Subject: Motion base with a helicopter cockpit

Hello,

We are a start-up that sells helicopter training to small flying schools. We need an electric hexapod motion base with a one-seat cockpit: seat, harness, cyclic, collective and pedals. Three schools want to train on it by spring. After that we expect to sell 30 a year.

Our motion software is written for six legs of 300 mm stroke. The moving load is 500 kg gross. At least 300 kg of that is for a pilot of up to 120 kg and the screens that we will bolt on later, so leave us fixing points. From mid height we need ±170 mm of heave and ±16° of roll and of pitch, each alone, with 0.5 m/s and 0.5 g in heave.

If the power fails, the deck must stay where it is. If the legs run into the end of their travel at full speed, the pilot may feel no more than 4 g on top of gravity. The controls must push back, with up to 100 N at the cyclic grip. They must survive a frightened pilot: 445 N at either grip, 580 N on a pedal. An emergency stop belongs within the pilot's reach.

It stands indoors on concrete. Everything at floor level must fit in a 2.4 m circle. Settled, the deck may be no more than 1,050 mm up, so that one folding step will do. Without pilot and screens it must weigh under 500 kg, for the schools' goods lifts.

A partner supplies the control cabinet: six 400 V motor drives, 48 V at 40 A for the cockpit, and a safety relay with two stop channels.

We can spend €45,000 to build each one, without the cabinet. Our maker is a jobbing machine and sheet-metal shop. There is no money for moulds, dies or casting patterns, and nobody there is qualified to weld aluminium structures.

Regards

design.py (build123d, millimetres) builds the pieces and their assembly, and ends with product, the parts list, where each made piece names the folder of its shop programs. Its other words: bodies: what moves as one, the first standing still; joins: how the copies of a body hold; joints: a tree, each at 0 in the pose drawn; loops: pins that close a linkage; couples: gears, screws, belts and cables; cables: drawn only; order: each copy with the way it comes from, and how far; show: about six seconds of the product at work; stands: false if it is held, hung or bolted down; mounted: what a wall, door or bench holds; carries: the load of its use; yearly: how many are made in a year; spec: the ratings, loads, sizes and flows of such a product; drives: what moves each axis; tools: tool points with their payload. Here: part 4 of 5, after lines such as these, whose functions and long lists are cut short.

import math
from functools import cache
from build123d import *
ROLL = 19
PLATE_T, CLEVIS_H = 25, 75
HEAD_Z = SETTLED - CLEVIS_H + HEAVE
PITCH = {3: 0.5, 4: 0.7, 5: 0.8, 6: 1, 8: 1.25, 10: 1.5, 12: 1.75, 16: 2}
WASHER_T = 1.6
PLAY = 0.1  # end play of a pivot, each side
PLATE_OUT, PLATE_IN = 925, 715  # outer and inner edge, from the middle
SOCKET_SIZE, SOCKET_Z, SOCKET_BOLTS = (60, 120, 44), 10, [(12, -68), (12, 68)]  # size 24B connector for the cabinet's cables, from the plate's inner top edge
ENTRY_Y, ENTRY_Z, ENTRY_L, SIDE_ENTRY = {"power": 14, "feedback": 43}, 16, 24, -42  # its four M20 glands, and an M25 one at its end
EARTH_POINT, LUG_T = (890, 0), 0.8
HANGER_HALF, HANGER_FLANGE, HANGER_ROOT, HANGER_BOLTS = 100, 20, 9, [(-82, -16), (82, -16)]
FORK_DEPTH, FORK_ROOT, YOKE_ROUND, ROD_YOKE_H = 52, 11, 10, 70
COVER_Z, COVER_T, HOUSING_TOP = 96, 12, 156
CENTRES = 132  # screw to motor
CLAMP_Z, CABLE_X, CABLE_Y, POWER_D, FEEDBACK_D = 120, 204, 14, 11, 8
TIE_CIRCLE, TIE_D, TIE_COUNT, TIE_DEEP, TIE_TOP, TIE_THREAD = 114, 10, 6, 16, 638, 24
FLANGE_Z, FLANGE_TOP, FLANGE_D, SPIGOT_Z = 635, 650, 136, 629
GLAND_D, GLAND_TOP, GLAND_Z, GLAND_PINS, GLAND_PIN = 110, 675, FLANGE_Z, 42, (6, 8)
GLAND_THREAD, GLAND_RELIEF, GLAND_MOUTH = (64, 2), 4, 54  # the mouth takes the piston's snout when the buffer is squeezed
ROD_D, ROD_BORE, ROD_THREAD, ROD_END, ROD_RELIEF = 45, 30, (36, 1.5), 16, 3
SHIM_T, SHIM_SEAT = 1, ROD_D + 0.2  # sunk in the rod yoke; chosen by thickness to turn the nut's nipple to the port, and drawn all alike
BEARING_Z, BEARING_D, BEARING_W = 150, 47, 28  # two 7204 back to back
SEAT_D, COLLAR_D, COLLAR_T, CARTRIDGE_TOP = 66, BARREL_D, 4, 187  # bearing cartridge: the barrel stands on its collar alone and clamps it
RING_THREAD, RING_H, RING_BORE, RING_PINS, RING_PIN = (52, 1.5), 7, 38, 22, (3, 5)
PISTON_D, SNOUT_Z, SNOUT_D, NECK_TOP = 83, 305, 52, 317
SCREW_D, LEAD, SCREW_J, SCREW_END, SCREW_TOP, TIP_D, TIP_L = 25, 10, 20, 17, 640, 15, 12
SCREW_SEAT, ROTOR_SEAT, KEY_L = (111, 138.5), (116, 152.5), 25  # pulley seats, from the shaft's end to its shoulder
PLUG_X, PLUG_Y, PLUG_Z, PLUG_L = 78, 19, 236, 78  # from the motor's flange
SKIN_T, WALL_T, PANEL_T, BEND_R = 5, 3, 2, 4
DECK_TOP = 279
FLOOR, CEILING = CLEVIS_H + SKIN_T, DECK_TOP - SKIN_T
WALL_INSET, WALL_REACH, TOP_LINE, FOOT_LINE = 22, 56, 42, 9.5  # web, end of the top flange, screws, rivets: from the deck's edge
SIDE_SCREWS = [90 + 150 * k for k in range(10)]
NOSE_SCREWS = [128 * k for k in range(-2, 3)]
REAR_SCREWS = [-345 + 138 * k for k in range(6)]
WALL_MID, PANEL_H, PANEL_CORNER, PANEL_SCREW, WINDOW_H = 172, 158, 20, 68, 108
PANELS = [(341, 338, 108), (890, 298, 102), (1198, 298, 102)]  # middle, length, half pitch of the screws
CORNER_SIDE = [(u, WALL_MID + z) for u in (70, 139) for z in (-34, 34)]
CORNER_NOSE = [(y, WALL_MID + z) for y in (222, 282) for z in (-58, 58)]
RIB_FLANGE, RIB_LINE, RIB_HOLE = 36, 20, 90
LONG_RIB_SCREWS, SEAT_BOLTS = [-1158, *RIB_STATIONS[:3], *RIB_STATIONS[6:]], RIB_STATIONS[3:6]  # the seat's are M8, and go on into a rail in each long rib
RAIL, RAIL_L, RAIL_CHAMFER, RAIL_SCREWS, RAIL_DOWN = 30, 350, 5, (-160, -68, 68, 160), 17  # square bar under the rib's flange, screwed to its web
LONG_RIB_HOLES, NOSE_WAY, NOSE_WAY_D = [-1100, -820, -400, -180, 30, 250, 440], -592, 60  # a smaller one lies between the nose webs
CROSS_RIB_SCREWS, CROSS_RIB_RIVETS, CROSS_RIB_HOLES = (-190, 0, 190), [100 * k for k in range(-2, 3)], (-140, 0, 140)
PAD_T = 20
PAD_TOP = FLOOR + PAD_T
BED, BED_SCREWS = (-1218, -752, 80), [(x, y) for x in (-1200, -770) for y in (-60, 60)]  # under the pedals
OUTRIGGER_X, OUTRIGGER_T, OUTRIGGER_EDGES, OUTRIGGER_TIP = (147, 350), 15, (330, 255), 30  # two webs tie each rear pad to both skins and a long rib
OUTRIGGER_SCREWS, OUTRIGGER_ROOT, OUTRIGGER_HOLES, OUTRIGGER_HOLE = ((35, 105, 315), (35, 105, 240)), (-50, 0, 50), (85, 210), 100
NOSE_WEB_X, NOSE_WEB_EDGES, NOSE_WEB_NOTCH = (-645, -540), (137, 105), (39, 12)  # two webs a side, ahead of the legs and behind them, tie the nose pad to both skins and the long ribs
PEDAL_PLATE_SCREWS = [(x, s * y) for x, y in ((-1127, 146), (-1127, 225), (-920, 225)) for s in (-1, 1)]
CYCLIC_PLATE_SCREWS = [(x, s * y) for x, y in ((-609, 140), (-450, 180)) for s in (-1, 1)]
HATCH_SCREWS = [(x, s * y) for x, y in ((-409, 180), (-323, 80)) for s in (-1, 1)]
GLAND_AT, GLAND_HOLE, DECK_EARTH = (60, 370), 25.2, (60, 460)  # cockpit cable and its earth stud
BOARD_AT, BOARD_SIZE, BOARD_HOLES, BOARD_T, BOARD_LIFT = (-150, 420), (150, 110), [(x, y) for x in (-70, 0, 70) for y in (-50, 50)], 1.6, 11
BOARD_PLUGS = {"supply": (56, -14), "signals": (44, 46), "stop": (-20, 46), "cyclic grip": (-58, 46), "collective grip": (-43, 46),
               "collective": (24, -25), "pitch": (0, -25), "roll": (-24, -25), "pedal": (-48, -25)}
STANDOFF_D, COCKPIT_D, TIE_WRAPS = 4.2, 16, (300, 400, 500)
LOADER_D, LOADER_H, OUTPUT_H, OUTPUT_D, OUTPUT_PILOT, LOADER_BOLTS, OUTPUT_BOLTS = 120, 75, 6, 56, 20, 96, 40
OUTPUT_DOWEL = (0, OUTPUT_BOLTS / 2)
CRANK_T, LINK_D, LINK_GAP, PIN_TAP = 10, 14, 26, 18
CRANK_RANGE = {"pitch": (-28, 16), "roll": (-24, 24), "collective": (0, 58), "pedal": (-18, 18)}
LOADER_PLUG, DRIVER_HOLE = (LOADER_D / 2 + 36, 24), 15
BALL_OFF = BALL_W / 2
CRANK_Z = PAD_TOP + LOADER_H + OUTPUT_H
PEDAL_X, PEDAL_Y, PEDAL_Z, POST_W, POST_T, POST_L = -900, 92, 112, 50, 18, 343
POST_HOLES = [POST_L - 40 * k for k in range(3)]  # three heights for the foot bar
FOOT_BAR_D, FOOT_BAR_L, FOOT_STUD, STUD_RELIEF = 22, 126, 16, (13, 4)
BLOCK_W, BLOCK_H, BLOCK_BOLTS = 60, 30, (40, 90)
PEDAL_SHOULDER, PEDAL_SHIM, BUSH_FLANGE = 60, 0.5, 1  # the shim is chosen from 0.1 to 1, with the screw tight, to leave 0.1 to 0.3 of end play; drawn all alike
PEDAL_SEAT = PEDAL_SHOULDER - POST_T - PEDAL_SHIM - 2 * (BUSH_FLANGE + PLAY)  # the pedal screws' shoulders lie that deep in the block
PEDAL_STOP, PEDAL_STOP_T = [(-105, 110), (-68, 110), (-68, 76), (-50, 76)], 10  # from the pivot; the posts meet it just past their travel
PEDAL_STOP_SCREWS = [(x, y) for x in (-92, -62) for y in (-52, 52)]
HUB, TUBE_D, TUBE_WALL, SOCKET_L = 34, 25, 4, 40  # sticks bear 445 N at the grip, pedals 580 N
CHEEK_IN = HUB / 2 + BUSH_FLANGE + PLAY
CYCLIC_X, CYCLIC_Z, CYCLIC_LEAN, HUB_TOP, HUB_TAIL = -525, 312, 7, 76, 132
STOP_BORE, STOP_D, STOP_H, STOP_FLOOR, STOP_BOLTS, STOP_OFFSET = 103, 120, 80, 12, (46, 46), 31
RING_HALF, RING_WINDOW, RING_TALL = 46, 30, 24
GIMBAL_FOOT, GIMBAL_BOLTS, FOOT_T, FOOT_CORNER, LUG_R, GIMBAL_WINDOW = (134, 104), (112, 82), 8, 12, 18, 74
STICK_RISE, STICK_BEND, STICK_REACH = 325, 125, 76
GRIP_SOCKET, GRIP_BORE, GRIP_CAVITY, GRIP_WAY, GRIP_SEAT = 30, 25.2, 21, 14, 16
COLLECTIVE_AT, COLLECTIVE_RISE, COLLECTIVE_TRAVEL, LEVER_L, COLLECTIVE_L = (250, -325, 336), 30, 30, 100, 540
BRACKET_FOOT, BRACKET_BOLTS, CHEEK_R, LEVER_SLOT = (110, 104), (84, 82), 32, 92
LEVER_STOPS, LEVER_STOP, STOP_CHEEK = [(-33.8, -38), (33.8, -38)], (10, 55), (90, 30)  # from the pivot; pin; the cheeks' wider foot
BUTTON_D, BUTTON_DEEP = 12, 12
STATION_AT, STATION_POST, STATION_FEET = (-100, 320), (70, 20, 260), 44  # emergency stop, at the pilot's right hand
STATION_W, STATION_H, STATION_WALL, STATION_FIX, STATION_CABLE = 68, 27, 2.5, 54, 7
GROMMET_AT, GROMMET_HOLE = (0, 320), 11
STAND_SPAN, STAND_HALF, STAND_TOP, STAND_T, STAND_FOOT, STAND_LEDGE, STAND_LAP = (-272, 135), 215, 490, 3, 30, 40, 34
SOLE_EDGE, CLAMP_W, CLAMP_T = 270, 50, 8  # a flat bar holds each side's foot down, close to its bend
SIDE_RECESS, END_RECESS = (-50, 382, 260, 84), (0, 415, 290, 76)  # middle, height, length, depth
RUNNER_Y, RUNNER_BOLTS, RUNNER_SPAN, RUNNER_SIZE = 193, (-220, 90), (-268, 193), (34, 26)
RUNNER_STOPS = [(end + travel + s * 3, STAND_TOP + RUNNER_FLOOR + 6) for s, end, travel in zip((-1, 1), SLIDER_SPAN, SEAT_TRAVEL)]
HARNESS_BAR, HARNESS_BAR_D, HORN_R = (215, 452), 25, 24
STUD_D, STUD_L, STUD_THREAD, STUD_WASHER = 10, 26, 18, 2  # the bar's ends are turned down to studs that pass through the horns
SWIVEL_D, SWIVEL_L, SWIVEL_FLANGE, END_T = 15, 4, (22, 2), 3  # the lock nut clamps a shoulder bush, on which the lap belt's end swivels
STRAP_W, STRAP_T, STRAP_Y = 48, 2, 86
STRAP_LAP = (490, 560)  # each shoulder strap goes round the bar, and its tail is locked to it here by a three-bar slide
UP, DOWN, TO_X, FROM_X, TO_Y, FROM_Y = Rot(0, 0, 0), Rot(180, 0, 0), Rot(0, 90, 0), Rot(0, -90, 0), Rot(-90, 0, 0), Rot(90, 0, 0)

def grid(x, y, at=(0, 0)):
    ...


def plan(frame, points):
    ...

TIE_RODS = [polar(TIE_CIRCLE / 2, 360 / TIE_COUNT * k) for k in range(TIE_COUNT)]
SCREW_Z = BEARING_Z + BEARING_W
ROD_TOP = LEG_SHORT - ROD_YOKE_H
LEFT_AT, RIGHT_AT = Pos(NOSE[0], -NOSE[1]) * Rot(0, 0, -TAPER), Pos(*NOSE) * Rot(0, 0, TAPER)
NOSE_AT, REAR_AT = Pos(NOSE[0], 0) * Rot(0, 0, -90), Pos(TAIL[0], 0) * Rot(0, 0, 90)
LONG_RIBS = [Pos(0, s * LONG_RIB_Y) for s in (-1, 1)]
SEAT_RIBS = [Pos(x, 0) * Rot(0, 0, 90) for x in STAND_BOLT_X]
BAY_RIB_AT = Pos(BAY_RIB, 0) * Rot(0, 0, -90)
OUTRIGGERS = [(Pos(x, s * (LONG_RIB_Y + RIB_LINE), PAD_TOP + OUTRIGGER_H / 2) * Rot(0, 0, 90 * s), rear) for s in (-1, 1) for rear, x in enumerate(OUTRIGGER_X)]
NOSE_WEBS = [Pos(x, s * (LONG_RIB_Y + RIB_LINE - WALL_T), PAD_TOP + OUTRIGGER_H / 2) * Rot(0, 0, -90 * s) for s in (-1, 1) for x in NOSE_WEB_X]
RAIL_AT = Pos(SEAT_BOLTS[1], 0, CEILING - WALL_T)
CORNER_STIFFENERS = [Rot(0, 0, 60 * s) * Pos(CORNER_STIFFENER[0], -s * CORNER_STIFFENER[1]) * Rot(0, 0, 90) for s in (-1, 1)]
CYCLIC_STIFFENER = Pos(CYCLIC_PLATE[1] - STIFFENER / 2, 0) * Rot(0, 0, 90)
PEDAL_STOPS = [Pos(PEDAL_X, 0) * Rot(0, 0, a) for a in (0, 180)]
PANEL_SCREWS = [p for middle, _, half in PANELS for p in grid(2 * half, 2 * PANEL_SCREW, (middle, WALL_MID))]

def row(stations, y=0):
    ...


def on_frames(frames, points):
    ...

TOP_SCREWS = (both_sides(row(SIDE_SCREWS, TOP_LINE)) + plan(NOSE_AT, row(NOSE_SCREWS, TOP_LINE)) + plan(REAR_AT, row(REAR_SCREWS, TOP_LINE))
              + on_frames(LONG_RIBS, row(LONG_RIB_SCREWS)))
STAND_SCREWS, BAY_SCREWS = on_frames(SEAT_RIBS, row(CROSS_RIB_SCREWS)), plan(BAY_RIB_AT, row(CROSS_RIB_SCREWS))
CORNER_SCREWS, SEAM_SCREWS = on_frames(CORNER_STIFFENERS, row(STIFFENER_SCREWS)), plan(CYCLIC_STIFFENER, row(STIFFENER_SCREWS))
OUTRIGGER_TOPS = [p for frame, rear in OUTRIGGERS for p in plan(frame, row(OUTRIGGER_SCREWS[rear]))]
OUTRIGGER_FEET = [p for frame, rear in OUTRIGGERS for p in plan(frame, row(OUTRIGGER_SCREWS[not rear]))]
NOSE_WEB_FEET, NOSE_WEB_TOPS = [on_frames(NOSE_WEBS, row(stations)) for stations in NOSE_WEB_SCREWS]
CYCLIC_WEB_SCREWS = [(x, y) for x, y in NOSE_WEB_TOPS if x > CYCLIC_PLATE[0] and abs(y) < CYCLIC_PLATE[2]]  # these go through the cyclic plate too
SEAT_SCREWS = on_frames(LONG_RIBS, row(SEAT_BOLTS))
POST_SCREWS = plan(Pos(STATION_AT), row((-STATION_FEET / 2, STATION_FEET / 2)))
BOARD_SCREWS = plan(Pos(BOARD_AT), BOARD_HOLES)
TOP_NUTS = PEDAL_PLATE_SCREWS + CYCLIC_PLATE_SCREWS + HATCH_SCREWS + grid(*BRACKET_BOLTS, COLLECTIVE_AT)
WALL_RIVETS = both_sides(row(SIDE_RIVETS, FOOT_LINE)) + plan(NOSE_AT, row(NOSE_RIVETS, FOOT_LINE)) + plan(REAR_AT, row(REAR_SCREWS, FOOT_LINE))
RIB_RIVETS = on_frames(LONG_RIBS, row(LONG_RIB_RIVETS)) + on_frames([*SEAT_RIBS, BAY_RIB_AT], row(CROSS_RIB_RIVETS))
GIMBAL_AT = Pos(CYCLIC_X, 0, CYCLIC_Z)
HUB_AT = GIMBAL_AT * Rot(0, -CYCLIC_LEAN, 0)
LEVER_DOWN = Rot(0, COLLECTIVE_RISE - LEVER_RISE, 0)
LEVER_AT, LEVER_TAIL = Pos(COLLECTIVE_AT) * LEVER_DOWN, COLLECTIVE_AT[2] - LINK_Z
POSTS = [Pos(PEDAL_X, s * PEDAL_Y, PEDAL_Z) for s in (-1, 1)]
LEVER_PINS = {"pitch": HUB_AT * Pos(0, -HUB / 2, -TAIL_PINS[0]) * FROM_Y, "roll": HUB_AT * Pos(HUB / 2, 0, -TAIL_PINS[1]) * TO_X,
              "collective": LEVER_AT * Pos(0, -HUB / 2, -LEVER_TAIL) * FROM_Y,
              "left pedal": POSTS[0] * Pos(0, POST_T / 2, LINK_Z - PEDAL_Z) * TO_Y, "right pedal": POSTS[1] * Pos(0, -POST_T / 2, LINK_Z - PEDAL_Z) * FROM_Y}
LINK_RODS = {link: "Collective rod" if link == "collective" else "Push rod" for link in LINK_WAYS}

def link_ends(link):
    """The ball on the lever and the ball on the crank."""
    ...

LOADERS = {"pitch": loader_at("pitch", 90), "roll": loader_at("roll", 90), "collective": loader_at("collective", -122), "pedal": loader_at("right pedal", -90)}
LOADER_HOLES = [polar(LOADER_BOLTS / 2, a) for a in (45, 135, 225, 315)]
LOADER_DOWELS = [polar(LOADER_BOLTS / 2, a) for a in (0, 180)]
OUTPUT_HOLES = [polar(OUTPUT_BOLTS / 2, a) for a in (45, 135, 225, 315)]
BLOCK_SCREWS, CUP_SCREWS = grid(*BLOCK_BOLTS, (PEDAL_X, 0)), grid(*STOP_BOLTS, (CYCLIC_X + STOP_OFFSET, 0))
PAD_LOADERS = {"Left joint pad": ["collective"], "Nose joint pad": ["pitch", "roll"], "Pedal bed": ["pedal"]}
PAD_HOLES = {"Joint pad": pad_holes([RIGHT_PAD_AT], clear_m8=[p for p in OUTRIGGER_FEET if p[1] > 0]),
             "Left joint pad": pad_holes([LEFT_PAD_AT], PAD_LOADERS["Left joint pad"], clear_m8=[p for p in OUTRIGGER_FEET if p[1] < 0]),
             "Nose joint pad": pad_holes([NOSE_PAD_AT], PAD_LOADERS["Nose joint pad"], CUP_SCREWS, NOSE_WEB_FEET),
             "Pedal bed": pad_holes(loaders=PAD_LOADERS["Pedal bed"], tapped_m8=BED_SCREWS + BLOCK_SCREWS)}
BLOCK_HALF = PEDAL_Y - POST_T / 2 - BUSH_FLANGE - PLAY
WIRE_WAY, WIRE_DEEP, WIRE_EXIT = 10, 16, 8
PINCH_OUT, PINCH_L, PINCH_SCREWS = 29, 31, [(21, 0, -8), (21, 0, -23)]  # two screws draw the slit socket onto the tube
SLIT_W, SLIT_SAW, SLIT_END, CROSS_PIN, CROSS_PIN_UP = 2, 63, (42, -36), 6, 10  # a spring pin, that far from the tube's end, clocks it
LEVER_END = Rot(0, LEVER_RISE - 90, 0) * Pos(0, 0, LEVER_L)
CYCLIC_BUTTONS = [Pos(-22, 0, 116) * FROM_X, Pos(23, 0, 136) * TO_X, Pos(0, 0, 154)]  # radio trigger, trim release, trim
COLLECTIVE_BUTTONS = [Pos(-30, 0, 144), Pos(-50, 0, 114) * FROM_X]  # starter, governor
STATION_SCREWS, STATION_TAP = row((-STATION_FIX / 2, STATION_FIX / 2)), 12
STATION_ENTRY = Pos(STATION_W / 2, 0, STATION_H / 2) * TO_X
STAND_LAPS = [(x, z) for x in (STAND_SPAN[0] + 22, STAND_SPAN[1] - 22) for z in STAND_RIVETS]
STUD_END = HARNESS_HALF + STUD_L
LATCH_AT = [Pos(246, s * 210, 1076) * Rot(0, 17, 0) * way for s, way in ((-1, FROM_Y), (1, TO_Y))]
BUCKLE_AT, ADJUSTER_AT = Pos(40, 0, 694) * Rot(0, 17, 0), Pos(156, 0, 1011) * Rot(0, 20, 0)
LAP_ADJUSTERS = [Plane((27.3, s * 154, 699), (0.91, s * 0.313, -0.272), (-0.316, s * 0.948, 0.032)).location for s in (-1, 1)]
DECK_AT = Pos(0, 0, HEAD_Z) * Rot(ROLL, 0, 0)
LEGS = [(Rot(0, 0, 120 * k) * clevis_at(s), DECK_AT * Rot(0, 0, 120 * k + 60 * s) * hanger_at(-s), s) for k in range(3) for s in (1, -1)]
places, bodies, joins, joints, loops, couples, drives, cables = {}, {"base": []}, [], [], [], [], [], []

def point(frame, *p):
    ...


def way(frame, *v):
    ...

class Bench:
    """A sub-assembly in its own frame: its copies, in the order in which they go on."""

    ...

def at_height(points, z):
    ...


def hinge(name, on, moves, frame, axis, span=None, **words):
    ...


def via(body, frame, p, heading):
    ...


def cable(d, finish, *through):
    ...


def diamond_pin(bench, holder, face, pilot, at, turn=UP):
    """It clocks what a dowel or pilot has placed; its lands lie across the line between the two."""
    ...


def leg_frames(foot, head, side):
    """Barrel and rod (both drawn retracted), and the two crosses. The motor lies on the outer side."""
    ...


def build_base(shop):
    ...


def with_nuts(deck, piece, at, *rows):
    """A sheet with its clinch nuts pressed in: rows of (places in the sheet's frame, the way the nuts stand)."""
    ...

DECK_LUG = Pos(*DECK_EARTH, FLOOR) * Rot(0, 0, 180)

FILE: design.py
def build_deck():
    """The open tray: floor, pads, ribs, outriggers, webs, walls and board."""
    deck, under = Bench("deck", DECK_AT, "deck"), CEILING - WALL_T
    floor = deck.put("Bottom plate", Pos(0, 0, CLEVIS_H))
    deck.step([deck.copy("Standoff", Pos(*p, CLEVIS_H)) for p in BOARD_SCREWS], DOWN, 25)
    joins.extend([name, floor, "press"] for name in deck.steps[-1]["put"])
    for piece in PAD_HOLES:
        pad = deck.put(piece, Pos(0, 0, FLOOR), travel=30)
        for name in PAD_LOADERS.get(piece, ()):
            deck.put("Dowel 6x20", LOADERS[name] * Pos(*LOADER_DOWELS[0], -10), travel=15, join=(pad, "press"))
            diamond_pin(deck, pad, LOADERS[name], *LOADER_DOWELS)
    deck.each("Button screw M8x20", at_height(BED_SCREWS, CLEVIS_H), DOWN, 25)
    for piece, frame, rail_at in zip(("Long rib", "Right long rib"), LONG_RIBS, (RAIL_AT, RAIL_AT * Rot(0, 0, 180))):
        channel = with_nuts(deck, piece, frame, (at_height(row(LONG_RIB_SCREWS), under), DOWN))
        channel.put("Seat rail", rail_at, rail_at * TO_Y, 40)
        channel.each("Button screw M8x20", [(x, -RIB_LINE, -RAIL_DOWN) for x in RAIL_SCREWS], FROM_Y, 25, frame=rail_at)
        deck.bring(channel, travel=200)
    for frame in NOSE_WEBS:
        deck.put("Nose web", frame, path=[way(frame, NOSE_WEB_NOTCH[0], 0, 0), (0, 0, 200)])
        deck.each("Button screw M8x20", [(-WALL_T, 0, z) for z in OUTRIGGER_ROOT], FROM_X, 25, frame=frame)
    for frame, rear in OUTRIGGERS:
        deck.put("Outrigger", frame * (DOWN if rear else UP), UP, 200)
        deck.each("Button screw M8x20", [(-WALL_T, 0, z) for z in OUTRIGGER_ROOT], FROM_X, 25, frame=frame)
    deck.each("Button screw M8x40", at_height(OUTRIGGER_FEET + NOSE_WEB_FEET, CLEVIS_H), DOWN, 45)
    for frame in (*SEAT_RIBS, BAY_RIB_AT):
        deck.bring(with_nuts(deck, "Cross rib", frame, (at_height(row(CROSS_RIB_SCREWS), under), DOWN)), travel=200)
    deck.each("Rivet 8", at_height(RIB_RIVETS, CLEVIS_H), DOWN, 20)
    nose, rear = [with_nuts(deck, piece, frame, (at_height(row(screws, TOP_LINE), under), DOWN)) for piece, frame, screws in (("Nose wall", NOSE_AT, NOSE_SCREWS), ("Rear wall", REAR_AT, REAR_SCREWS))]
    for turn in (UP, DOWN):
        nose.put("Corner angle", NOSE_AT.inverse() * Pos(0, 0, WALL_MID) * turn, TO_Y)
    nose.each("Rivet 6", [(s * y, WALL_INSET, z) for y, z in CORNER_NOSE for s in (-1, 1)], FROM_Y, 20)
    for end in (nose, rear):
        deck.bring(end, travel=200)
    for piece, frame, s, inward, outward in (("Left wall", LEFT_AT, 1, TO_Y, FROM_Y), ("Right wall", RIGHT_AT, -1, FROM_Y, TO_Y)):
        deck.bring(with_nuts(deck, piece, frame, (at_height(row(SIDE_SCREWS, s * TOP_LINE), under), DOWN), ([(u, s * (WALL_INSET + WALL_T), z) for u, z in PANEL_SCREWS], inward)), frame * outward, 80)
        deck.each("Rivet 6", [(u, s * WALL_INSET, z) for u, z in CORNER_SIDE], outward, 20, frame=frame)
    deck.each("Rivet 8", at_height(WALL_RIVETS, FLOOR + WALL_T), UP, 20)
    deck.put("Cable gland", Pos(*GLAND_AT, CLEVIS_H) * DOWN, travel=20)
    deck.put("Gland nut", Pos(*GLAND_AT, FLOOR), travel=20)
    deck.put("Button screw M6x16", Pos(*DECK_EARTH, CLEVIS_H) * DOWN, travel=20)  # earth stud, on bare metal
    deck.put("Ring terminal", DECK_LUG, travel=20)
    deck.put("Locking nut M6", DECK_LUG * Pos(0, 0, LUG_T), travel=20)
    deck.put("Interface board", Pos(*BOARD_AT, FLOOR + BOARD_LIFT), travel=20)
    deck.each("Screw M3x8", at_height(BOARD_SCREWS, FLOOR + BOARD_LIFT + BOARD_T), travel=15)
    return deck


def push_rod(bench, link, crank_body, lever_body):
    """The rod with its two rod ends."""
    body, (far, near) = f"{link} rod", link_ends(link)
    along, group = (far - near).normalized(), bench.aside(f"{link} rod", body=body)
    group.put(LINK_RODS[link], Plane(near + along * LINK_GAP, z_dir=along).location)
    for seat, ball, outward, owner in ((crank_pin(link), near, -along, crank_body), (LEVER_PINS[link], far, along, lever_body)):
        eye = Plane(ball, Vector(way(seat, 0, 0, 1)).cross(outward), outward).location
        end = group.aside(owner)
        end.step([end.copy("Rod end", eye), end.copy("Rod end ball", seat * Pos(0, 0, BALL_OFF), owner)])
        end.put("Thin nut M8", eye * Pos(0, 0, 4 - LINK_GAP) * DOWN, travel=25)
        group.bring(end, eye, 25)
    joints.append({"name": body, "type": "ball", "on": lever_body, "moves": body, "at": point(DECK_AT * Pos(far)), "axis": way(DECK_AT, *along), "range": [-40, 40]})
    loops.append({"between": [body, crank_body], "type": "ball", "at": point(DECK_AT * Pos(near))})
    return group


def crank_pin(link):
    return Pos(link_ends(link)[1]) * Pos(0, 0, -BALL_OFF)


def bolt_to_crank(bench, link, body, travel=40):
    bench.put("Screw M8x35", crank_pin(link) * Pos(0, 0, 2 * BALL_OFF), travel=travel, body=body)


def bolt_to_lever(bench, link, body, travel=45):
    bench.put("Screw M8x40", LEVER_PINS[link] * Pos(0, 0, 2 * BALL_OFF), travel=travel, body=body)


def pivot_bushes(bench, frame, inner, owner, body):
    """Two flanged bushes along the z of frame, pressed in from the inside."""
    for end in (frame, frame * DOWN):
        bench.put("Pivot bush", end * Pos(0, 0, inner) * DOWN, travel=10, body=body, join=(owner, "press"))


def pivot_screws(bench, frame, half, body):
    for end in (frame, frame * DOWN):
        bench.put("Pivot screw", end * Pos(0, 0, half), travel=32, body=body)


def clamp_tube(bench, piece, at, socket, holder, body):
    tube = bench.put(piece, at, travel=50, body=body, join=(holder, "clamp"))
    pin = bench.put("Spring pin", socket * Pos(0, 0, CROSS_PIN_UP - SOCKET_L) * FROM_Y, travel=40, body=body, join=(holder, "press"))
    joins.append([pin, tube, "press"])
    bench.each("Screw M6x30", [(x, -HUB / 2, z) for x, _, z in PINCH_SCREWS], FROM_Y, 35, body, frame=socket)
    return tube


def fit_grip(bench, piece, frame, socket, buttons, tube, body):
    group = bench.aside(piece.lower(), frame, body)
    handle = group.put(piece, join=(tube, "clamp"))
    for k, at in enumerate(buttons):
        group.put("Red button" if k < 2 else "Black button", at, travel=20, join=(handle, "glue"))
    bench.bring(group, frame * socket, 35)
    bolt = frame * socket * Pos(0, 0, -GRIP_SOCKET / 2)
    bench.put("Screw M6x40", bolt * TO_Y * Pos(0, 0, GRIP_SEAT), travel=50, body=body)
    bench.put("Locking nut M6", bolt * FROM_Y * Pos(0, 0, GRIP_SEAT), travel=15, body=body)

def build_controls(deck):
    for name, frame in LOADERS.items():
        body = f"{name} crank"
        case, output = deck.step([deck.copy("Loader case", frame), deck.copy("Loader output", frame, body)], travel=30)
        deck.each("Button screw M8x40", at_height(LOADER_HOLES, -SKIN_T - PAD_T), DOWN, 45, frame=frame)
        group = deck.aside(body, frame * Pos(0, 0, CRANK_Z - PAD_TOP), body)
        arm = group.put("Pedal rocker" if name == "pedal" else "Crank")
        diamond_pin(group, arm, UP, (0, 0), OUTPUT_DOWEL, DOWN)  # pressed into the crank on the bench; its head slips into the unit's output
        deck.bring(group, travel=15)
        deck.each("Screw M6x20", at_height(OUTPUT_HOLES, CRANK_Z - PAD_TOP + CRANK_T), travel=25, body=body, frame=frame)
        hinge(body, "deck", body, DECK_AT * frame * Pos(0, 0, LOADER_H), (0, 0, 1), list(CRANK_RANGE[name]))
        drives.append({"joint": body, "by": [case, output], "rated": 40, "peak": 100, "speed": 180, "brake": False})

    pedals = deck.aside("pedals")
    pedals.put("Pedal block", Pos(PEDAL_X, 0, PAD_TOP))
    for link, frame, outward in (("left pedal", POSTS[0], FROM_Y), ("right pedal", POSTS[1], TO_Y)):
        group = pedals.aside(link, body=link)
        post = group.put("Pedal post", frame)
        for face in (TO_Y, FROM_Y):
            group.put("Pivot bush", frame * face * Pos(0, 0, POST_T / 2), travel=10, join=(post, "press"))
        group.bring(push_rod(group, link, "pedal crank", link), LEVER_PINS[link], 20)
        bolt_to_lever(group, link, link)
        pedals.bring(group, outward, 20)
        pedals.put("Pedal shim", frame * outward * Pos(0, 0, POST_T / 2 + BUSH_FLANGE + PLAY), travel=10)
        pedals.put("Pedal screw", frame * outward * Pos(0, 0, BLOCK_HALF - PEDAL_SEAT - PEDAL_Y), travel=80)
        hinge(link, "deck", link, DECK_AT * frame, (0, 1, 0))
    deck.bring(pedals, travel=220)
    deck.each("Screw M8x45", at_height(BLOCK_SCREWS, PAD_TOP + BLOCK_H), travel=50)
    for link in ("left pedal", "right pedal"):
        bolt_to_crank(deck, link, "pedal crank")
    deck.bring(push_rod(deck, "collective", "collective crank", "collective"), path=[(0, 0, 10), (-175, 0, 0), (0, 0, 100)])
    bolt_to_crank(deck, "collective", "collective crank")
    deck.put("Stick stop", Pos(CYCLIC_X + STOP_OFFSET, 0, PAD_TOP), travel=120)
    deck.each("Washer M8", at_height(CUP_SCREWS, PAD_TOP + STOP_FLOOR), travel=90)
    deck.each("Screw M8x30", at_height(CUP_SCREWS, PAD_TOP + STOP_FLOOR + WASHER_T), travel=90)

    top = with_nuts(deck, "Top plate", Pos(0, 0, CEILING), (TOP_NUTS, DOWN))
    for frame in CORNER_STIFFENERS:
        top.put("Stiffener", frame, DOWN, 20)
    top.each("Button screw M6x16", at_height(CORNER_SCREWS, SKIN_T), travel=20)
    top.put("Grommet", Pos(GROMMET_AT), travel=12)
    top.put("Stop post", Pos(*STATION_AT, SKIN_T), travel=20)
    top.each("Button screw M8x20", POST_SCREWS, DOWN, 25)
    deck.bring(top, travel=230)
    deck.each("Button screw M6x16", at_height(TOP_SCREWS, DECK_TOP), travel=20)
    deck.each("Button screw M8x20", at_height(OUTRIGGER_TOPS + [p for p in NOSE_WEB_TOPS if p not in CYCLIC_WEB_SCREWS], DECK_TOP), travel=25)
    lid = deck.aside("pedal plate", Pos(0, 0, DECK_TOP))
    lid.put("Pedal plate")
    for frame in PEDAL_STOPS:
        lid.put("Pedal stop", frame * Pos(0, 0, -PEDAL_STOP_T), DOWN, 20)
    lid.each("Button screw M6x16", at_height(on_frames(PEDAL_STOPS, PEDAL_STOP_SCREWS), SKIN_T), travel=20)
    deck.bring(lid, travel=220)
    deck.each("Button screw M6x16", at_height(PEDAL_PLATE_SCREWS, DECK_TOP + SKIN_T), travel=20)
    deck.each("Button screw M6x20", at_height(BAY_SCREWS, DECK_TOP + SKIN_T), travel=25)
    for link, frame, outward in (("left pedal", POSTS[0], FROM_Y), ("right pedal", POSTS[1], TO_Y)):
        deck.put("Foot bar", frame * Pos(0, 0, POST_L) * outward * Pos(0, 0, POST_T / 2), travel=25, body=link)

    cyclic = deck.aside("cyclic")
    plate = cyclic.put("Cyclic plate", Pos(0, 0, DECK_TOP))
    cyclic.each("Clinch nut", at_height(grid(*GIMBAL_BOLTS, (CYCLIC_X, 0)), DECK_TOP), DOWN, 8, join=(plate, "press"))
    cyclic.put("Stiffener", Pos(0, 0, DECK_TOP) * CYCLIC_STIFFENER, DOWN, 20)
    cyclic.each("Button screw M6x16", at_height(SEAM_SCREWS, DECK_TOP + SKIN_T), travel=20)
    base = cyclic.put("Gimbal base", GIMBAL_AT, travel=20)
    cyclic.each("Screw M6x20", at_height(grid(*GIMBAL_BOLTS, (CYCLIC_X, 0)), DECK_TOP + SKIN_T + FOOT_T), travel=25)
    pivot_bushes(cyclic, GIMBAL_AT * TO_X, RING_HALF + BUSH_FLANGE + PLAY, base, "deck")
    gimbal = cyclic.aside("gimbal", body="gimbal")
    pivot_bushes(gimbal, GIMBAL_AT * TO_Y, CHEEK_IN, gimbal.put("Gimbal ring", GIMBAL_AT), "gimbal")
    hub = gimbal.put("Stick hub", HUB_AT, travel=180, body="cyclic")
    pivot_screws(gimbal, GIMBAL_AT * TO_Y, HUB / 2, "cyclic")
    cyclic.bring(gimbal, travel=190)
    pivot_screws(cyclic, GIMBAL_AT * TO_X, RING_HALF, "gimbal")
    for link in ("pitch", "roll"):
        cyclic.bring(push_rod(cyclic, link, f"{link} crank", "cyclic"), LEVER_PINS[link], 200)
        bolt_to_lever(cyclic, link, "cyclic")
    deck.bring(cyclic, travel=160)
    deck.each("Button screw M6x16", at_height(CYCLIC_PLATE_SCREWS, DECK_TOP + SKIN_T), travel=20)
    deck.each("Button screw M8x25", at_height(CYCLIC_WEB_SCREWS, DECK_TOP + SKIN_T), travel=30)
    for link in ("pitch", "roll"):
        bolt_to_crank(deck, link, f"{link} crank", 120)
    deck.put("Linkage hatch", Pos(0, 0, DECK_TOP), travel=20)
    deck.each("Button screw M6x16", at_height(HATCH_SCREWS, DECK_TOP + SKIN_T), travel=20)
    tube = clamp_tube(deck, "Cyclic tube", HUB_AT, HUB_AT * Pos(0, 0, HUB_TOP), hub, "cyclic")
    fit_grip(deck, "Cyclic grip", CYCLIC_GRIP_AT, TO_X, CYCLIC_BUTTONS, tube, "cyclic")
    hinge("cyclic roll", "deck", "gimbal", DECK_AT * GIMBAL_AT, (1, 0, 0))
    hinge("cyclic pitch", "gimbal", "cyclic", DECK_AT * GIMBAL_AT, (0, 1, 0))

    pivot = Pos(COLLECTIVE_AT)
    collective = deck.aside("collective", pivot)
    bracket = collective.put("Collective bracket")
    pivot_bushes(collective, TO_Y, CHEEK_IN, bracket, "deck")
    collective.each("Dowel 10x55", [(x, -LEVER_STOP[1] / 2, z) for x, z in LEVER_STOPS], TO_Y, 65, join=(bracket, "press"))
    lever = collective.put("Collective lever", LEVER_DOWN, travel=200, body="collective")
    pivot_screws(collective, TO_Y, HUB / 2, "collective")
    deck.bring(collective, LEVER_DOWN, 120)
    deck.each("Screw M6x20", at_height(grid(*BRACKET_BOLTS, COLLECTIVE_AT), DECK_TOP + FOOT_T), travel=25)
    bolt_to_lever(deck, "collective", "collective", 330)  # in sight and in reach through the deck's open rear corner
    tube = clamp_tube(deck, "Collective tube", LEVER_AT * LEVER_END * Pos(0, 0, -SOCKET_L), LEVER_AT * LEVER_END, lever, "collective")
    fit_grip(deck, "Collective grip", COLLECTIVE_GRIP_AT, UP, COLLECTIVE_BUTTONS, tube, "collective")
    hinge("collective", "deck", "collective", DECK_AT * pivot, (0, 1, 0))

    deck.put("Emergency stop box", STATION, travel=20)
    deck.each("Screw M4x12", at_height(STATION_SCREWS, STATION_WALL), travel=45, frame=STATION)
    deck.step([deck.copy("Emergency stop lid", STATION), deck.copy("Emergency stop button", STATION * Pos(0, 0, 2 * STATION_H))], travel=30)


STATION = Pos(*STATION_AT, DECK_TOP + STATION_POST[2])
CYCLIC_GRIP_AT = HUB_AT * Pos(STICK_BEND + STICK_REACH, 0, STICK_RISE + STICK_BEND)
COLLECTIVE_GRIP_AT = LEVER_AT * LEVER_END * Pos(0, 0, COLLECTIVE_L - LEVER_L)


def build_seat(deck):
    seat = deck.aside("seat")
    for k, frame in enumerate((Pos(STAND_SPAN[0], 0), Pos(STAND_SPAN[1], 0) * Rot(0, 0, 180))):
        end = seat.aside(f"end {k + 1}", frame)
        end.put("Stand panel", Pos(STAND_T, 0, END_RECESS[1]) * Plane.YZ.location, travel=15, join=(end.put("Stand end"), "weld"))  # spot welds
        seat.bring(end, travel=250)
    for piece, s, inward, outward in (("Left stand", -1, TO_Y, FROM_Y), ("Right stand", 1, FROM_Y, TO_Y)):
        side = seat.aside(piece.lower())
        side.put("Stand panel", Pos(sum(STAND_SPAN) / 2, s * (STAND_HALF - STAND_T), SIDE_RECESS[1]) * inward, travel=15, join=(side.put(piece), "weld"))
        if s > 0:
            bar = seat.put("Harness bar", Pos(HARNESS_BAR[0], 0, HARNESS_BAR[1]) * TO_Y, travel=30)
        seat.bring(side, outward, 60)
        seat.each("Rivet 6", [(x, s * STAND_HALF, z) for x, z in STAND_LAPS], outward, 20)
    seat.step([seat.copy(piece) for piece in ("Seat frame", "Seat cushion", "Seat back", "Headrest")] + [seat.copy("Seat latch", at) for at in LATCH_AT]
              + [seat.copy("Seat runner", Pos(0, s * RUNNER_Y)) for s in (-1, 1)], travel=40)
    under_runners = [(x, s * RUNNER_Y) for x in RUNNER_BOLTS for s in (-1, 1)]
    seat.each("Washer M8", at_height(under_runners, STAND_TOP - STAND_T), DOWN, 15)
    seat.each("Screw M8x16", at_height(under_runners, STAND_TOP - STAND_T - WASHER_T), DOWN, 25)
    for s, inward, outward in ((-1, TO_Y, FROM_Y), (1, FROM_Y, TO_Y)):
        seat.each("Screw M6x45", [(x, s * (RUNNER_Y + RUNNER_SIZE[0] / 2), z) for x, z in RUNNER_STOPS], outward, 50)
        seat.each("Locking nut M6", [(x, s * (RUNNER_Y - RUNNER_SIZE[0] / 2), z) for x, z in RUNNER_STOPS], inward, 15)
        stud = Pos(HARNESS_BAR[0], s * STAND_HALF, HARNESS_BAR[1])
        seat.put("Washer M10", stud * outward, travel=30)
        seat.put("Harness end", stud * Pos(0, s * (STUD_WASHER + END_T / 2)), outward, 30)
        seat.put("Harness bush", stud * outward * Pos(0, 0, STUD_WASHER), travel=30)
        seat.put("Locking nut M10", stud * outward * Pos(0, 0, STUD_WASHER + SWIVEL_L + SWIVEL_FLANGE[1]), travel=25)
    straps = seat.step([seat.copy("Shoulder strap", Pos(0, s * STRAP_Y)) for s in (-1, 1)] + [seat.copy("Left lap strap"), seat.copy("Right lap strap")], in_place="threaded")
    for s, webbing in zip((-1, 1), straps):
        seat.put("Harness adjuster", Pos(0, s * STRAP_Y) * ADJUSTER_AT, along=webbing)
        seat.put("Harness slide", Pos(HARNESS_BAR[0] + HARNESS_BAR_D / 2, s * STRAP_Y, sum(STRAP_LAP) / 2), along=webbing)
        joins.append([webbing, bar, "tie"])
    for at, webbing in zip(LAP_ADJUSTERS, straps[2:]):
        seat.put("Harness adjuster", at, along=webbing)
    seat.step([seat.copy("Harness buckle", BUCKLE_AT), seat.copy("Harness release", BUCKLE_AT)], BUCKLE_AT * FROM_X, 60)
    return seat


def build_all():
    shop = Bench("shop", UP, "base")
    mounted = build_base(shop)
    deck = build_deck()
    seat = build_seat(deck)
    build_controls(deck)
    deck.bring(seat, travel=30)
    sole = DECK_TOP + STAND_T
    for frame, turn in zip(LONG_RIBS, (DOWN, UP)):
        deck.put("Stand clamp", frame * Pos(0, 0, sole + CLAMP_T / 2) * turn, UP, 20)
    deck.each("Washer M8", at_height(SEAT_SCREWS, sole + CLAMP_T), travel=15)
    deck.each("Screw M8x40", at_height(SEAT_SCREWS, sole + CLAMP_T + WASHER_T), travel=45)
    for rib_at, out in zip(SEAT_RIBS, (-150, 250)):
        for piece, z in (("Washer M6", sole), ("Button screw M6x20", sole + WASHER_T)):
            deck.each(piece, at_height(plan(rib_at, row(CROSS_RIB_SCREWS)), z), path=[(0, 0, 80), (out, 0, 0)])
    for frame, s, outward in ((LEFT_AT, 1, FROM_Y), (RIGHT_AT, -1, TO_Y)):
        for k, (middle, _, _) in enumerate(PANELS):
            deck.put("Short panel" if k else "Long panel", frame * Pos(middle, s * WALL_INSET, WALL_MID) * outward, travel=30)
        deck.each("Button screw M6x12", [(u, s * (WALL_INSET - PANEL_T), z) for u, z in PANEL_SCREWS], outward, 20, frame=frame)
    shop.bring(deck, DECK_AT, 120)
    for _, head, _ in LEGS:
        shop.each("Screw M16x45", at_height(HANGER_BOLTS, HANGER_FLANGE - CLEVIS_H), travel=50, body="deck", frame=head)
    return shop.steps, mounted


order, mounted = build_all()


# ================================================================ cables
# 400 V three-phase, 14 kVA, fused in the cabinet, from its six drives: each motor takes 3.5 A, and about 7 A at the drive's torque limit of 10 N m, by its orange cable (4 x 1.5 mm2, with a 24 V 0.8 A pair for the brake).
# 12 V 0.15 A from each drive: encoder and thermistor, by the grey cable. Both end at the connector of their corner plate.
# 48 V 40 A from the cabinet's supply, by the cockpit cable (3 x 6 mm2, CAN pair, two screened stop pairs) to a 50 A plug on the interface board: four outlets of 10 A with CAN,
#   each behind a 10 A blade fuse, for the loading units (2 x 1.5 mm2; own drives; 3.9 A rated, 8.2 A at peak torque and full speed), and 3.3 V 0.1 A for the controller that reads the grip buttons.
# 24 V 0.1 A, two stop channels of the cabinet's safety relay, which watches for cross faults: through the board to the two positive-opening contacts of the latching mushroom
#   at the pilot's right hand, and through the gate of the fence round the base.
#   Opening either latches the relay, which takes the torque off the six drives, drops the brakes and opens the 48 V contactor.
# Earth: each motor and its leg by the fourth core of the orange cable, each corner plate by its connector's housing, each foot clevis by a lead, the deck by the cockpit cable.
# Between clamp, cable ties, gland and connectors the cables lie in free loops, 90 longer at least than the farthest pose needs; they are drawn tied to the nearest body
def motor_cables(n, foot, head, side):
    barrel, barrel_at, corner = f"barrel {n}", leg_frames(foot, head, side)[0], Rot(0, 0, 120 * ((n - 1) // 2))
    for kind, d, finish, s, loop, gap in (("power", POWER_D, "#f59a1e rubber", 1, (990, 140, 78), 69 + 6 * side), ("feedback", FEEDBACK_D, "#8f9aa0 rubber", -1, (1045, 118, 36), 45 + 5 * side)):
        cable(d, finish,
              via(barrel, barrel_at, (CENTRES + PLUG_X, s * PLUG_Y, HOUSING_TOP + PLUG_Z - PLUG_L), (0, 0, -1)),
              via(barrel, barrel_at, (CABLE_X, s * CABLE_Y, CLAMP_Z + 20), (0, 0, -1)),
              via(barrel, barrel_at, (CABLE_X, s * CABLE_Y, CLAMP_Z - 14), (0, 0, -1)),
              via("base", corner, (loop[0], side * loop[1], loop[2]), (0, -side, -0.15)),
              via("base", corner, (860, 0, gap), (-1, 0, 0)),
              via("base", corner, (806, 0, gap), (-1, 0, 0)),
              via("base", corner, (PLATE_IN + ENTRY_L, side * ENTRY_Y[kind], PLATE_T + ENTRY_Z), (-1, 0, 0)))


def in_deck(*stations):
    return [via("deck", DECK_AT, p, heading) for p, heading in stations]


def board_plug(name, heading=1):
    """Where a cable leaves the board."""
    x, y = BOARD_PLUGS[name]
    return (BOARD_AT[0] + x, BOARD_AT[1] + y, FLOOR + BOARD_LIFT + BOARD_T + 10), (0, 0, heading)


def cockpit_cables():
    barrel_at, beside = leg_frames(*LEGS[0])[0], -(TIE_CIRCLE + TIE_D + COCKPIT_D) / 2
    fork_at = (-70, 396, 176)
    cable(COCKPIT_D, "black rubber", via("base", UP, (PLATE_IN + SIDE_ENTRY, SOCKET_SIZE[1] / 2 + ENTRY_L, PLATE_T + SOCKET_Z), (0, 1, 0)),
          via("base", UP, (610, 165, 55), (-1, 0.2, 0.6)), via("base", UP, (565, 120, 165), (0.5, -0.7, 1)),
          *[via("barrel 1", barrel_at, (beside, 0, z), (0, 0, 1)) for z in (TIE_WRAPS[0] - 10, TIE_WRAPS[-1] + 10)],
          via("barrel 1", barrel_at, (-200, 40, 590), (-1, 0.2, -0.2)),
          *in_deck(((GLAND_AT[0] + 60, GLAND_AT[1] - 20, -310), (-0.8, 0.2, 0.6)), ((*GLAND_AT, 30), (0, 0, 1)), ((*GLAND_AT, FLOOR + 40), (0, 0, 1)), ((-17, 385, 197), (-1, 0.2, 0)),
                   (fork_at, (-1, 0.2, -1)), board_plug("supply", -1)))
    # The earth core and the signal pairs leave the cockpit cable over the board.
    cable(4, "#c8cf2e rubber", *in_deck((fork_at, (-0.3, 1, -1)), ((-40, 450, 115), (1, 0.3, -0.6))), via("deck", DECK_AT * DECK_LUG, (22, 0, 3.2), (-1, 0, 0)))
    cable(6, "black rubber", *in_deck((fork_at, (-0.5, 1, -0.3)), board_plug("signals", -1)))
    south, west = (0, -1, 0), (-1, 0, 0)
    cable(STATION_CABLE, "#e8c520 rubber", *in_deck(board_plug("stop"), ((-135, 450, 185), (0.3, -0.5, 1)), ((-50, 360, 228), (1, -1, 0.1)), ((*GROMMET_AT, CEILING - 6), (0, 0, 1)),
                                                    ((*GROMMET_AT, DECK_TOP + STATION_POST[2] - 28), (0, 0, 1))),
          *[via("deck", DECK_AT * STATION * STATION_ENTRY, (0, 0, z), (0, 0, -1)) for z in (ENTRY_L, 18 - STATION_W / 2)])
    ways = {"collective": [((-95, 335, 150), (1, -0.7, 0)), ((20, 268, 160), (0.2, -1, 0)), ((15, -268, 155), (-0.3, -1, 0)), ((-90, -365, 130), (-0.2, -1, -0.1))],
            "pitch": [((-200, 325, 150), (-1, -0.3, 0)), ((-520, 325, 154), west), ((NOSE_WAY, 268, 154), south), ((-600, 0, 130), south)],
            "roll": [((-220, 340, 165), (-1, -0.3, 0)), ((-510, 335, 170), west), ((NOSE_WAY, 268, 170), south), ((-585, 0, 145), south), ((-495, -76, 140), (1, 0, 0)), ((-420, -20, 126), (0.3, 1, 0))],
            "pedal": [((-250, 360, 150), (-1, -0.2, 0)), ((-1000, 325, 150), west), ((-1100, 268, 150), (-0.5, -1, 0)), ((-1190, 60, 126), south)]}
    for name, stations in ways.items():
        cable(8, "#5a3d8a rubber", *in_deck(board_plug(name), *stations), via("deck", DECK_AT * LOADERS[name], (0, *LOADER_PLUG), south))

    # The grips' cables run in braided sleeving, which keeps them from chafing in hub and tube and is left off
    hub, grip_at, top = DECK_AT * HUB_AT, DECK_AT * CYCLIC_GRIP_AT, STICK_RISE + STICK_BEND
    way_out, x, beside_bolt = HUB_TOP - SOCKET_L - WIRE_EXIT, -HUB / 2 - 6.5, 5.6
    cable(3, "black rubber", *in_deck(board_plug("cyclic grip"), ((-330, 400, 185), (-1, -0.3, 0)), ((-520, 345, 185), (-1, -0.4, 0)), ((NOSE_WAY, 268, 185), south), ((-600, 60, 190), south), ((-570, 0, 250), (0.4, 0, 1))),
          *[via("cyclic", hub, p, heading) for p, heading in (((x, 0, -16), (0, 0, 1)), ((x, 0, way_out - 10), (0, 0, 1)), ((x + 10, 0, way_out), (1, 0, 0)), ((-10, 0, way_out), (1, 0, 0)), ((-3, 0, way_out + 7), (0, 0, 1)), ((-beside_bolt, 0, HUB_TOP - SOCKET_L + CROSS_PIN_UP), (0, 0, 1)), ((0, 0, HUB_TOP + 60), (0, 0, 1)),
                                                             ((0, 0, STICK_RISE), (0, 0, 1)), ((STICK_BEND * (1 - 0.5**0.5), 0, STICK_RISE + STICK_BEND * 0.5**0.5), (1, 0, 1)), ((STICK_BEND, 0, top), (1, 0, 0)))],
          *[via("cyclic", grip_at, p, heading) for p, heading in (((-GRIP_SOCKET / 2, 0, -beside_bolt), (1, 0, 0)), ((-5, 0, -4.5), (1, 0, 0.3)), ((5, 0, 10), (0, 0, 1)), ((2, 0, 60), (0, 0, 1)))], via("cyclic", grip_at * CYCLIC_BUTTONS[2], (0, 0, -BUTTON_DEEP), (0, 0, 1)))
    lever, head_at = DECK_AT * LEVER_AT * LEVER_END, DECK_AT * COLLECTIVE_GRIP_AT
    way_out = -SOCKET_L - WIRE_EXIT
    cable(3, "black rubber", *in_deck(board_plug("collective grip"), ((-130, 340, 185), (0.8, -1, 0)), ((20, 268, 185), (0.3, -1, 0)), ((40, -268, 200), south), ((OUTRIGGER_X[0], -325, 212), (1, 0, 0)),
                                      ((COLLECTIVE_AT[0] - 40, COLLECTIVE_AT[1], DECK_TOP - 10), (0, 0, 1)), ((COLLECTIVE_AT[0] - 42, COLLECTIVE_AT[1], DECK_TOP + 15), (-0.2, 0, 1))),
          *[via("collective", lever, p, heading) for p, heading in (((-HUB / 2 - 4, 0, way_out), (1, 0, 0)), ((-10, 0, way_out), (1, 0, 0)), ((-3, 0, way_out + 7), (0, 0, 1)), ((-beside_bolt, 0, CROSS_PIN_UP - SOCKET_L), (0, 0, 1)), ((0, 0, 60), (0, 0, 1)))],
          *[via("collective", head_at, p, heading) for p, heading in (((beside_bolt, 0, -GRIP_SOCKET / 2), (0, 0, 1)), ((0, 0, 10), (-0.2, 0, 1)), ((-20, 0, 110), (-0.2, 0, 1)))],
          via("collective", head_at * COLLECTIVE_BUTTONS[0], (0, 0, -BUTTON_DEEP), (-0.3, 0, 1)))
    # Each grip's cable ends at its top button; two of its cores run on to each of the others.
    for body, frame, top_button, button in (("cyclic", grip_at, CYCLIC_BUTTONS[2], CYCLIC_BUTTONS[0]), ("cyclic", grip_at, CYCLIC_BUTTONS[2], CYCLIC_BUTTONS[1]), ("collective", head_at, *COLLECTIVE_BUTTONS)):
        for y in (-2.5, 2.5):
            cable(1.2, "black rubber", via(body, frame * top_button, (0, y, -BUTTON_DEEP), (0, 0, -1)), via(body, frame * button, (0, y, -BUTTON_DEEP), (0, 0, 1)))


for number, leg_ends in enumerate(LEGS, 1):
    motor_cables(number, *leg_ends)
cockpit_cables()


# ================================================================ motion
def pose(surge=0, sway=0, heave=0, roll=0, pitch=0, yaw=0, cyclic=(0, 0), collective=0, pedals=0):
    """Leg strokes and crank angles for a place of the deck about mid height."""
    deck = Pos(-surge, sway, HEAD_Z + heave) * Rot(0, 0, yaw) * Rot(0, pitch, 0) * Rot(roll, 0, 0) * DECK_AT.inverse()
    strokes = {f"leg {n}.slide": round(((deck * head).position - foot.position).length - (head.position - foot.position).length, 1) for n, (foot, head, _) in enumerate(LEGS, 1)}
    return {**strokes, "pitch crank": cyclic[0], "roll crank": cyclic[1], "collective crank": collective, "pedal crank": pedals}


SHOW = [(pose(heave=-150), 1.3), (pose(heave=60, pitch=-12, surge=40, cyclic=(-24, 0), collective=52), 1.3), (pose(roll=-14, sway=60, cyclic=(-7, 18), collective=40), 1.2),
        (pose(yaw=16, cyclic=(-7, 0), collective=30, pedals=-14), 1.2), (pose(roll=ROLL), 1.3)]

# ================================================================ pieces
ALUMINIUM, SHEET, STEEL = "aluminium 6061-T6", "aluminium 5052-H32", "mild steel S235"
BLACK, FRAME_GREY, YELLOW_ZINC, SEAT_GREY, STRAP_GREY = "#141416 paint", "#b4b0a6 paint", "brass", "#545456 fabric", "#3a3c44 fabric"
BRIGHT = "zinc steel"
BALL_SCREW = "ball screw 25 x 10 with preloaded flanged nut, ends machined"
THRUST_PAIR = "angular contact bearing pair 7204 BE, back to back, sealed"
SERVOMOTOR = "servomotor 400 V 1.7 kW, 5.5 N m, 16 N m peak, 3000 rpm, with 24 V brake of 12 N m, multi-turn encoder and thermistor"
LOADER = "control loading actuator 48 V 150 W, 40 N m, 100 N m peak, with planetary gear, torque sensor, encoder, drive and adjustable end stops"
ROD_END_M8 = "high-misalignment rod end M8 male, necked ball 24 wide, 30 degrees"
EMERGENCY_STOP = "emergency stop station 68 x 68, 40 mm head, 2 NC, latching, IEC 60947-5-5, 24 V 3 A"
SEAT = "reclining sports seat with headrest and runners"
HARNESS = "four-point harness, 48 mm webbing"


def thread(male, d, pitch, start, end):
    return {"male": male, "d": d, "pitch": pitch, "from": list(start), "to": list(end)}


def outside(d, pitch, z0, z1, at=(0, 0)):
    return thread(True, d, pitch, (*at, z0), (*at, z1))


def inside(d, pitch, z0, z1, at=(0, 0)):
    return thread(False, d, pitch, (*at, z0), (*at, z1))


def made(folder, material, finish, *threads):
    return {"folder": folder, "material": material, "finish": finish, "threads": list(threads)}


def bought(name, material=None, finish=None, grams=None, *threads, **words):
    entry = {"bought": name, "material": material, "finish": finish, "grams": grams, "threads": list(threads), **words}
    return {word: value for word, value in entry.items() if value}


PIECES = {
    "Corner plate": made("corner_plate", ALUMINIUM, FRAME_GREY),
    "Link bar": made("link_bar", STEEL, FRAME_GREY),
    "Foot clevis": made("clevis", ALUMINIUM, "aluminium"),
    "Head clevis": made("head_clevis", ALUMINIUM, "aluminium"),
    "Cross": made("cross", "steel C45", "nickel"),
    "Trunnion": made("trunnion", "case-hardening steel 16MnCr5", "steel"),
    "Foot yoke": made("foot_yoke", "steel C45", "nickel"),
    "Rod yoke": made("rod_yoke", "steel C45", "nickel", inside(*ROD_THREAD, ROD_YOKE_H - SHIM_T, FORK_DEPTH)),
    "Belt housing": made("belt_housing", ALUMINIUM, "aluminium", *[inside(TIE_D, PITCH[TIE_D], HOUSING_TOP, HOUSING_TOP - TIE_DEEP - 2, p) for p in TIE_RODS]),
    "Belt cover": made("belt_cover", ALUMINIUM, "aluminium"),
    "Bearing cartridge": made("bearing_cartridge", "steel C45", "steel", inside(*RING_THREAD, CARTRIDGE_TOP, SCREW_Z + 2)),
    "Ring nut": made("ring_nut", "steel C45", "steel", outside(*RING_THREAD, RING_H + 2, 2)),
    "Buffer": made("buffer", "TPU", "#b5541c rubber"),
    "Piston": made("piston", ALUMINIUM, "aluminium", inside(*ROD_THREAD, NECK_TOP, NECK_TOP - ROD_END)),
    "Rod": made("rod", "hardened shaft steel", "chrome", outside(*ROD_THREAD, NECK_TOP - ROD_END, NECK_TOP - 3), outside(*ROD_THREAD, ROD_TOP + ROD_END, ROD_TOP + 3)),
    "Tip sleeve": made("tip_sleeve", "acetal (POM)", "white plastic"),
    "Barrel": made("barrel", ALUMINIUM, "black anodised aluminium"),
    "Tie rod": made("tie_rod", "stainless steel 303", "stainless steel", outside(TIE_D, PITCH[TIE_D], HOUSING_TOP - TIE_DEEP, HOUSING_TOP + 4), outside(TIE_D, PITCH[TIE_D], TIE_TOP, TIE_TOP - TIE_THREAD)),
    "Head": made("head", "steel C45", YELLOW_ZINC, inside(*GLAND_THREAD, FLANGE_TOP, FLANGE_Z)),
    "Gland": made("gland", ALUMINIUM, BLACK, outside(*GLAND_THREAD, GLAND_Z, FLANGE_TOP - 4)),
    "Belt eccentric": made("belt_eccentric", "stainless steel 303", "stainless steel"),
    "Bottom plate": made("bottom_plate", SHEET, BLACK),
    "Top plate": made("top_plate", SHEET, BLACK),
    "Left wall": made("left_wall", SHEET, BLACK),
    "Right wall": made("right_wall", SHEET, BLACK),
    "Nose wall": made("nose_wall", SHEET, BLACK),
    "Rear wall": made("rear_wall", SHEET, BLACK),
    "Long rib": made("long_rib", SHEET, BLACK),
    "Right long rib": made("right_long_rib", SHEET, BLACK),
    "Cross rib": made("cross_rib", SHEET, BLACK),
    "Corner angle": made("corner_angle", SHEET, BLACK),
    "Long panel": made("long_panel", SHEET, BLACK),

    "Short panel": made("short_panel", SHEET, BLACK),
    "Pedal plate": made("pedal_plate", SHEET, BLACK),
    "Cyclic plate": made("cyclic_plate", SHEET, BLACK),
    "Linkage hatch": made("linkage_hatch", SHEET, BLACK),
    "Joint pad": made("joint_pad", ALUMINIUM, BLACK),
    "Left joint pad": made("left_joint_pad", ALUMINIUM, BLACK),
    "Nose joint pad": made("nose_joint_pad", ALUMINIUM, "aluminium"),
    "Pedal bed": made("pedal_bed", ALUMINIUM, "aluminium"),
    "Outrigger": made("outrigger", ALUMINIUM, BLACK),
    "Nose web": made("nose_web", ALUMINIUM, "aluminium"),
    "Seat rail": made("seat_rail", ALUMINIUM, "aluminium"),
    "Stiffener": made("stiffener", ALUMINIUM, "aluminium"),
    "Pedal stop": made("pedal_stop", ALUMINIUM, "aluminium"),
    "Interface board": made("interface_board", "FR4", "green plastic"),
    "Crank": made("crank", ALUMINIUM, "aluminium"),
    "Pedal rocker": made("pedal_rocker", ALUMINIUM, "aluminium"),
    "Push rod": made("push_rod", ALUMINIUM, "aluminium"),
    "Collective rod": made("collective_rod", ALUMINIUM, "aluminium"),
    "Pedal block": made("pedal_block", "steel C45", BRIGHT),
    "Pedal post": made("pedal_post", ALUMINIUM, BLACK, *[thread(False, FOOT_STUD, PITCH[FOOT_STUD], (0, -POST_T / 2, z), (0, POST_T / 2, z)) for z in POST_HOLES]),
    "Foot bar": made("foot_bar", "steel C45", BLACK, outside(FOOT_STUD, PITCH[FOOT_STUD], 1 - POST_T, -STUD_RELIEF[1])),
    "Gimbal base": made("gimbal_base", ALUMINIUM, BLACK),
    "Gimbal ring": made("gimbal_ring", ALUMINIUM, BLACK),
    "Stick hub": made("stick_hub", ALUMINIUM, BLACK),
    "Stick stop": made("stick_stop", "acetal (POM)", "white plastic"),
    "Collective bracket": made("collective_bracket", ALUMINIUM, BLACK),
    "Collective lever": made("collective_lever", ALUMINIUM, BLACK),
    "Cyclic tube": made("cyclic_tube", "structural steel S355", BLACK),
    "Collective tube": made("collective_tube", "structural steel S355", BLACK),
    "Stop post": made("stop_post", ALUMINIUM, BLACK),
    "Left stand": made("left_stand", STEEL, BLACK),
    "Right stand": made("right_stand", STEEL, BLACK),
    "Stand end": made("stand_end", STEEL, BLACK),
    "Stand panel": made("stand_panel", STEEL, BLACK),
    "Stand clamp": made("stand_clamp", STEEL, BLACK),
    "Harness bar": made("harness_bar", "steel C45", BLACK, *[outside(STUD_D, PITCH[STUD_D], s * STUD_END, s * (STUD_END - STUD_THREAD)) for s in (-1, 1)]),
    "Cyclic grip": made("cyclic_grip", "PA12", "black plastic"),
    "Collective grip": made("collective_grip", "PA12", "black plastic"),
    "Screw M3x8": bought("ISO4762 M3x8", finish=BRIGHT),
    "Screw M4x12": bought("ISO4762 M4x12", finish=BRIGHT),
    "Screw M6x16": bought("ISO4762 M6x16", finish=BRIGHT),
    "Screw M6x20": bought("ISO4762 M6x20", finish=BRIGHT),
    "Screw M6x30": bought("ISO4762 M6x30", finish=BRIGHT),
    "Screw M6x40": bought("ISO4762 M6x40", finish=BRIGHT),
    "Screw M6x45": bought("ISO4762 M6x45", finish=BRIGHT),
    "Screw M8x16": bought("ISO4762 M8x16", finish=BRIGHT),
    "Screw M8x30": bought("ISO4762 M8x30", finish=BRIGHT),
    "Screw M8x35": bought("ISO4762 M8x35", finish=BRIGHT),
    "Screw M8x40": bought("ISO4762 M8x40", finish=BRIGHT),
    "Screw M8x45": bought("ISO4762 M8x45", finish=BRIGHT),
    "Screw M10x60": bought("ISO4762 M10x60"),
    "Screw M16x30": bought("ISO4762 M16x30", finish=BRIGHT),
    "Screw M16x45": bought("ISO4762 M16x45", finish=BRIGHT),
    "Button screw M6x12": bought("ISO7380 M6x12", finish=BRIGHT),
    "Button screw M6x16": bought("ISO7380 M6x16", finish=BRIGHT),
    "Button screw M6x20": bought("ISO7380 M6x20", finish=BRIGHT),
    "Button screw M6x25": bought("ISO7380 M6x25", finish=BRIGHT),
    "Button screw M8x20": bought("ISO7380 M8x20", finish=BRIGHT),
    "Button screw M8x25": bought("ISO7380 M8x25", finish=BRIGHT),
    "Button screw M8x40": bought("ISO7380 M8x40", finish=BRIGHT),
    "Button screw M16x30": bought("button head screw ISO 7380 M16 x 30, 10.9", "alloy steel 42CrMo4", BRIGHT, 66, outside(16, 2, 0, -30)),
    "Countersunk screw M8x25": bought("ISO10642 M8x25"),
    "Set screw M6x8": bought("ISO4026 M6x8"),
    "Dowel 6x20": bought("ISO2338 6x20"),
    "Dowel 8x28": bought("ISO2338 8x28"),
    "Dowel 10x55": bought("hardened dowel pin ISO 8734 10 x 55", "steel", "steel", 34),
    "Diamond pin": bought("diamond locating pin, shank 6 u6 x 10, head 5.9 x 10, hardened", "steel", "steel", 3.6),
    "Spring pin": bought("slotted spring pin ISO 8752 6 x 35, heavy duty", "spring steel", "blackened steel", 4.6),
    "Clinch nut": bought("CLINCH M6"),
    "Standoff": bought("STANDOFF M3x16"),
    "Washer M6": bought("ISO7089 M6"),
    "Washer M8": bought("ISO7089 M8"),
    "Washer M10": bought("ISO7089 M10"),
    "Thin nut M8": bought("ISO4035 M8"),
    "Locking nut M6": bought("ISO7040 M6"),
    "Locking nut M10": bought("ISO7040 M10"),
    "Rivet 6": bought("steel blind rivet 4.8 x 12, dome, drawn as set", "steel", "zinc steel", 2.6, set=True),
    "Rivet 8": bought("steel blind rivet 4.8 x 16, dome, drawn as set", "steel", "zinc steel", 3, set=True),
    "Ring terminal": bought("ring terminal M6 for 4 to 6 mm2, insulated", "copper", "#d8cf30 plastic", 2),
    "Cable tie": bought("cable tie 4.8 x 120", "PA6", "black plastic", 0.8, flexible=True),
    "Floor anchor": bought("anchor bolt M16 with washer", "steel", "zinc steel", 95),
    "Base connector": bought("heavy-duty modular connector size 24B, six modules, surface housing with glands, 500 V 40 A", "aluminium", "light grey paint", 620),
    "Needle cup": bought("universal joint needle bearing cup 20 x 30 x 17.5, sealed", "steel", "steel", 52),
    "Cup circlip": bought("internal circlip DIN 472 30 x 1.2", "spring steel", "blackened steel", 2, flexible=True),
    "Tip circlip": bought("external circlip DIN 471 15 x 1", "spring steel", "blackened steel", 0.7, flexible=True),
    "Key 5x25": bought("parallel key DIN 6885 A 5 x 5 x 25", "steel", "steel", 4.7),
    "Key 6x25": bought("parallel key DIN 6885 A 6 x 6 x 25", "steel", "steel", 6.7),
    "Pulley washer": bought("shaft end washer 6.4 x 24 x 1.6", "steel", "zinc steel", 5),
    "Bar sleeve": bought("spacer sleeve 11 x 18 x 40", "steel", "zinc steel", 50),
    "Yoke shim": bought("shim ring DIN 988 36 x 45 x 1", "steel", "steel", 4.5),
    "Pedal shim": bought("shim ring DIN 988 12 x 18 x 0.5", "steel", "steel", 0.6),
    "Ball screw": bought(BALL_SCREW, "steel", "steel", 1780, outside(SCREW_J, 1, SCREW_SEAT[1], BEARING_Z + 2), inside(6, 1, SCREW_SEAT[0], SCREW_SEAT[0] + 14)),
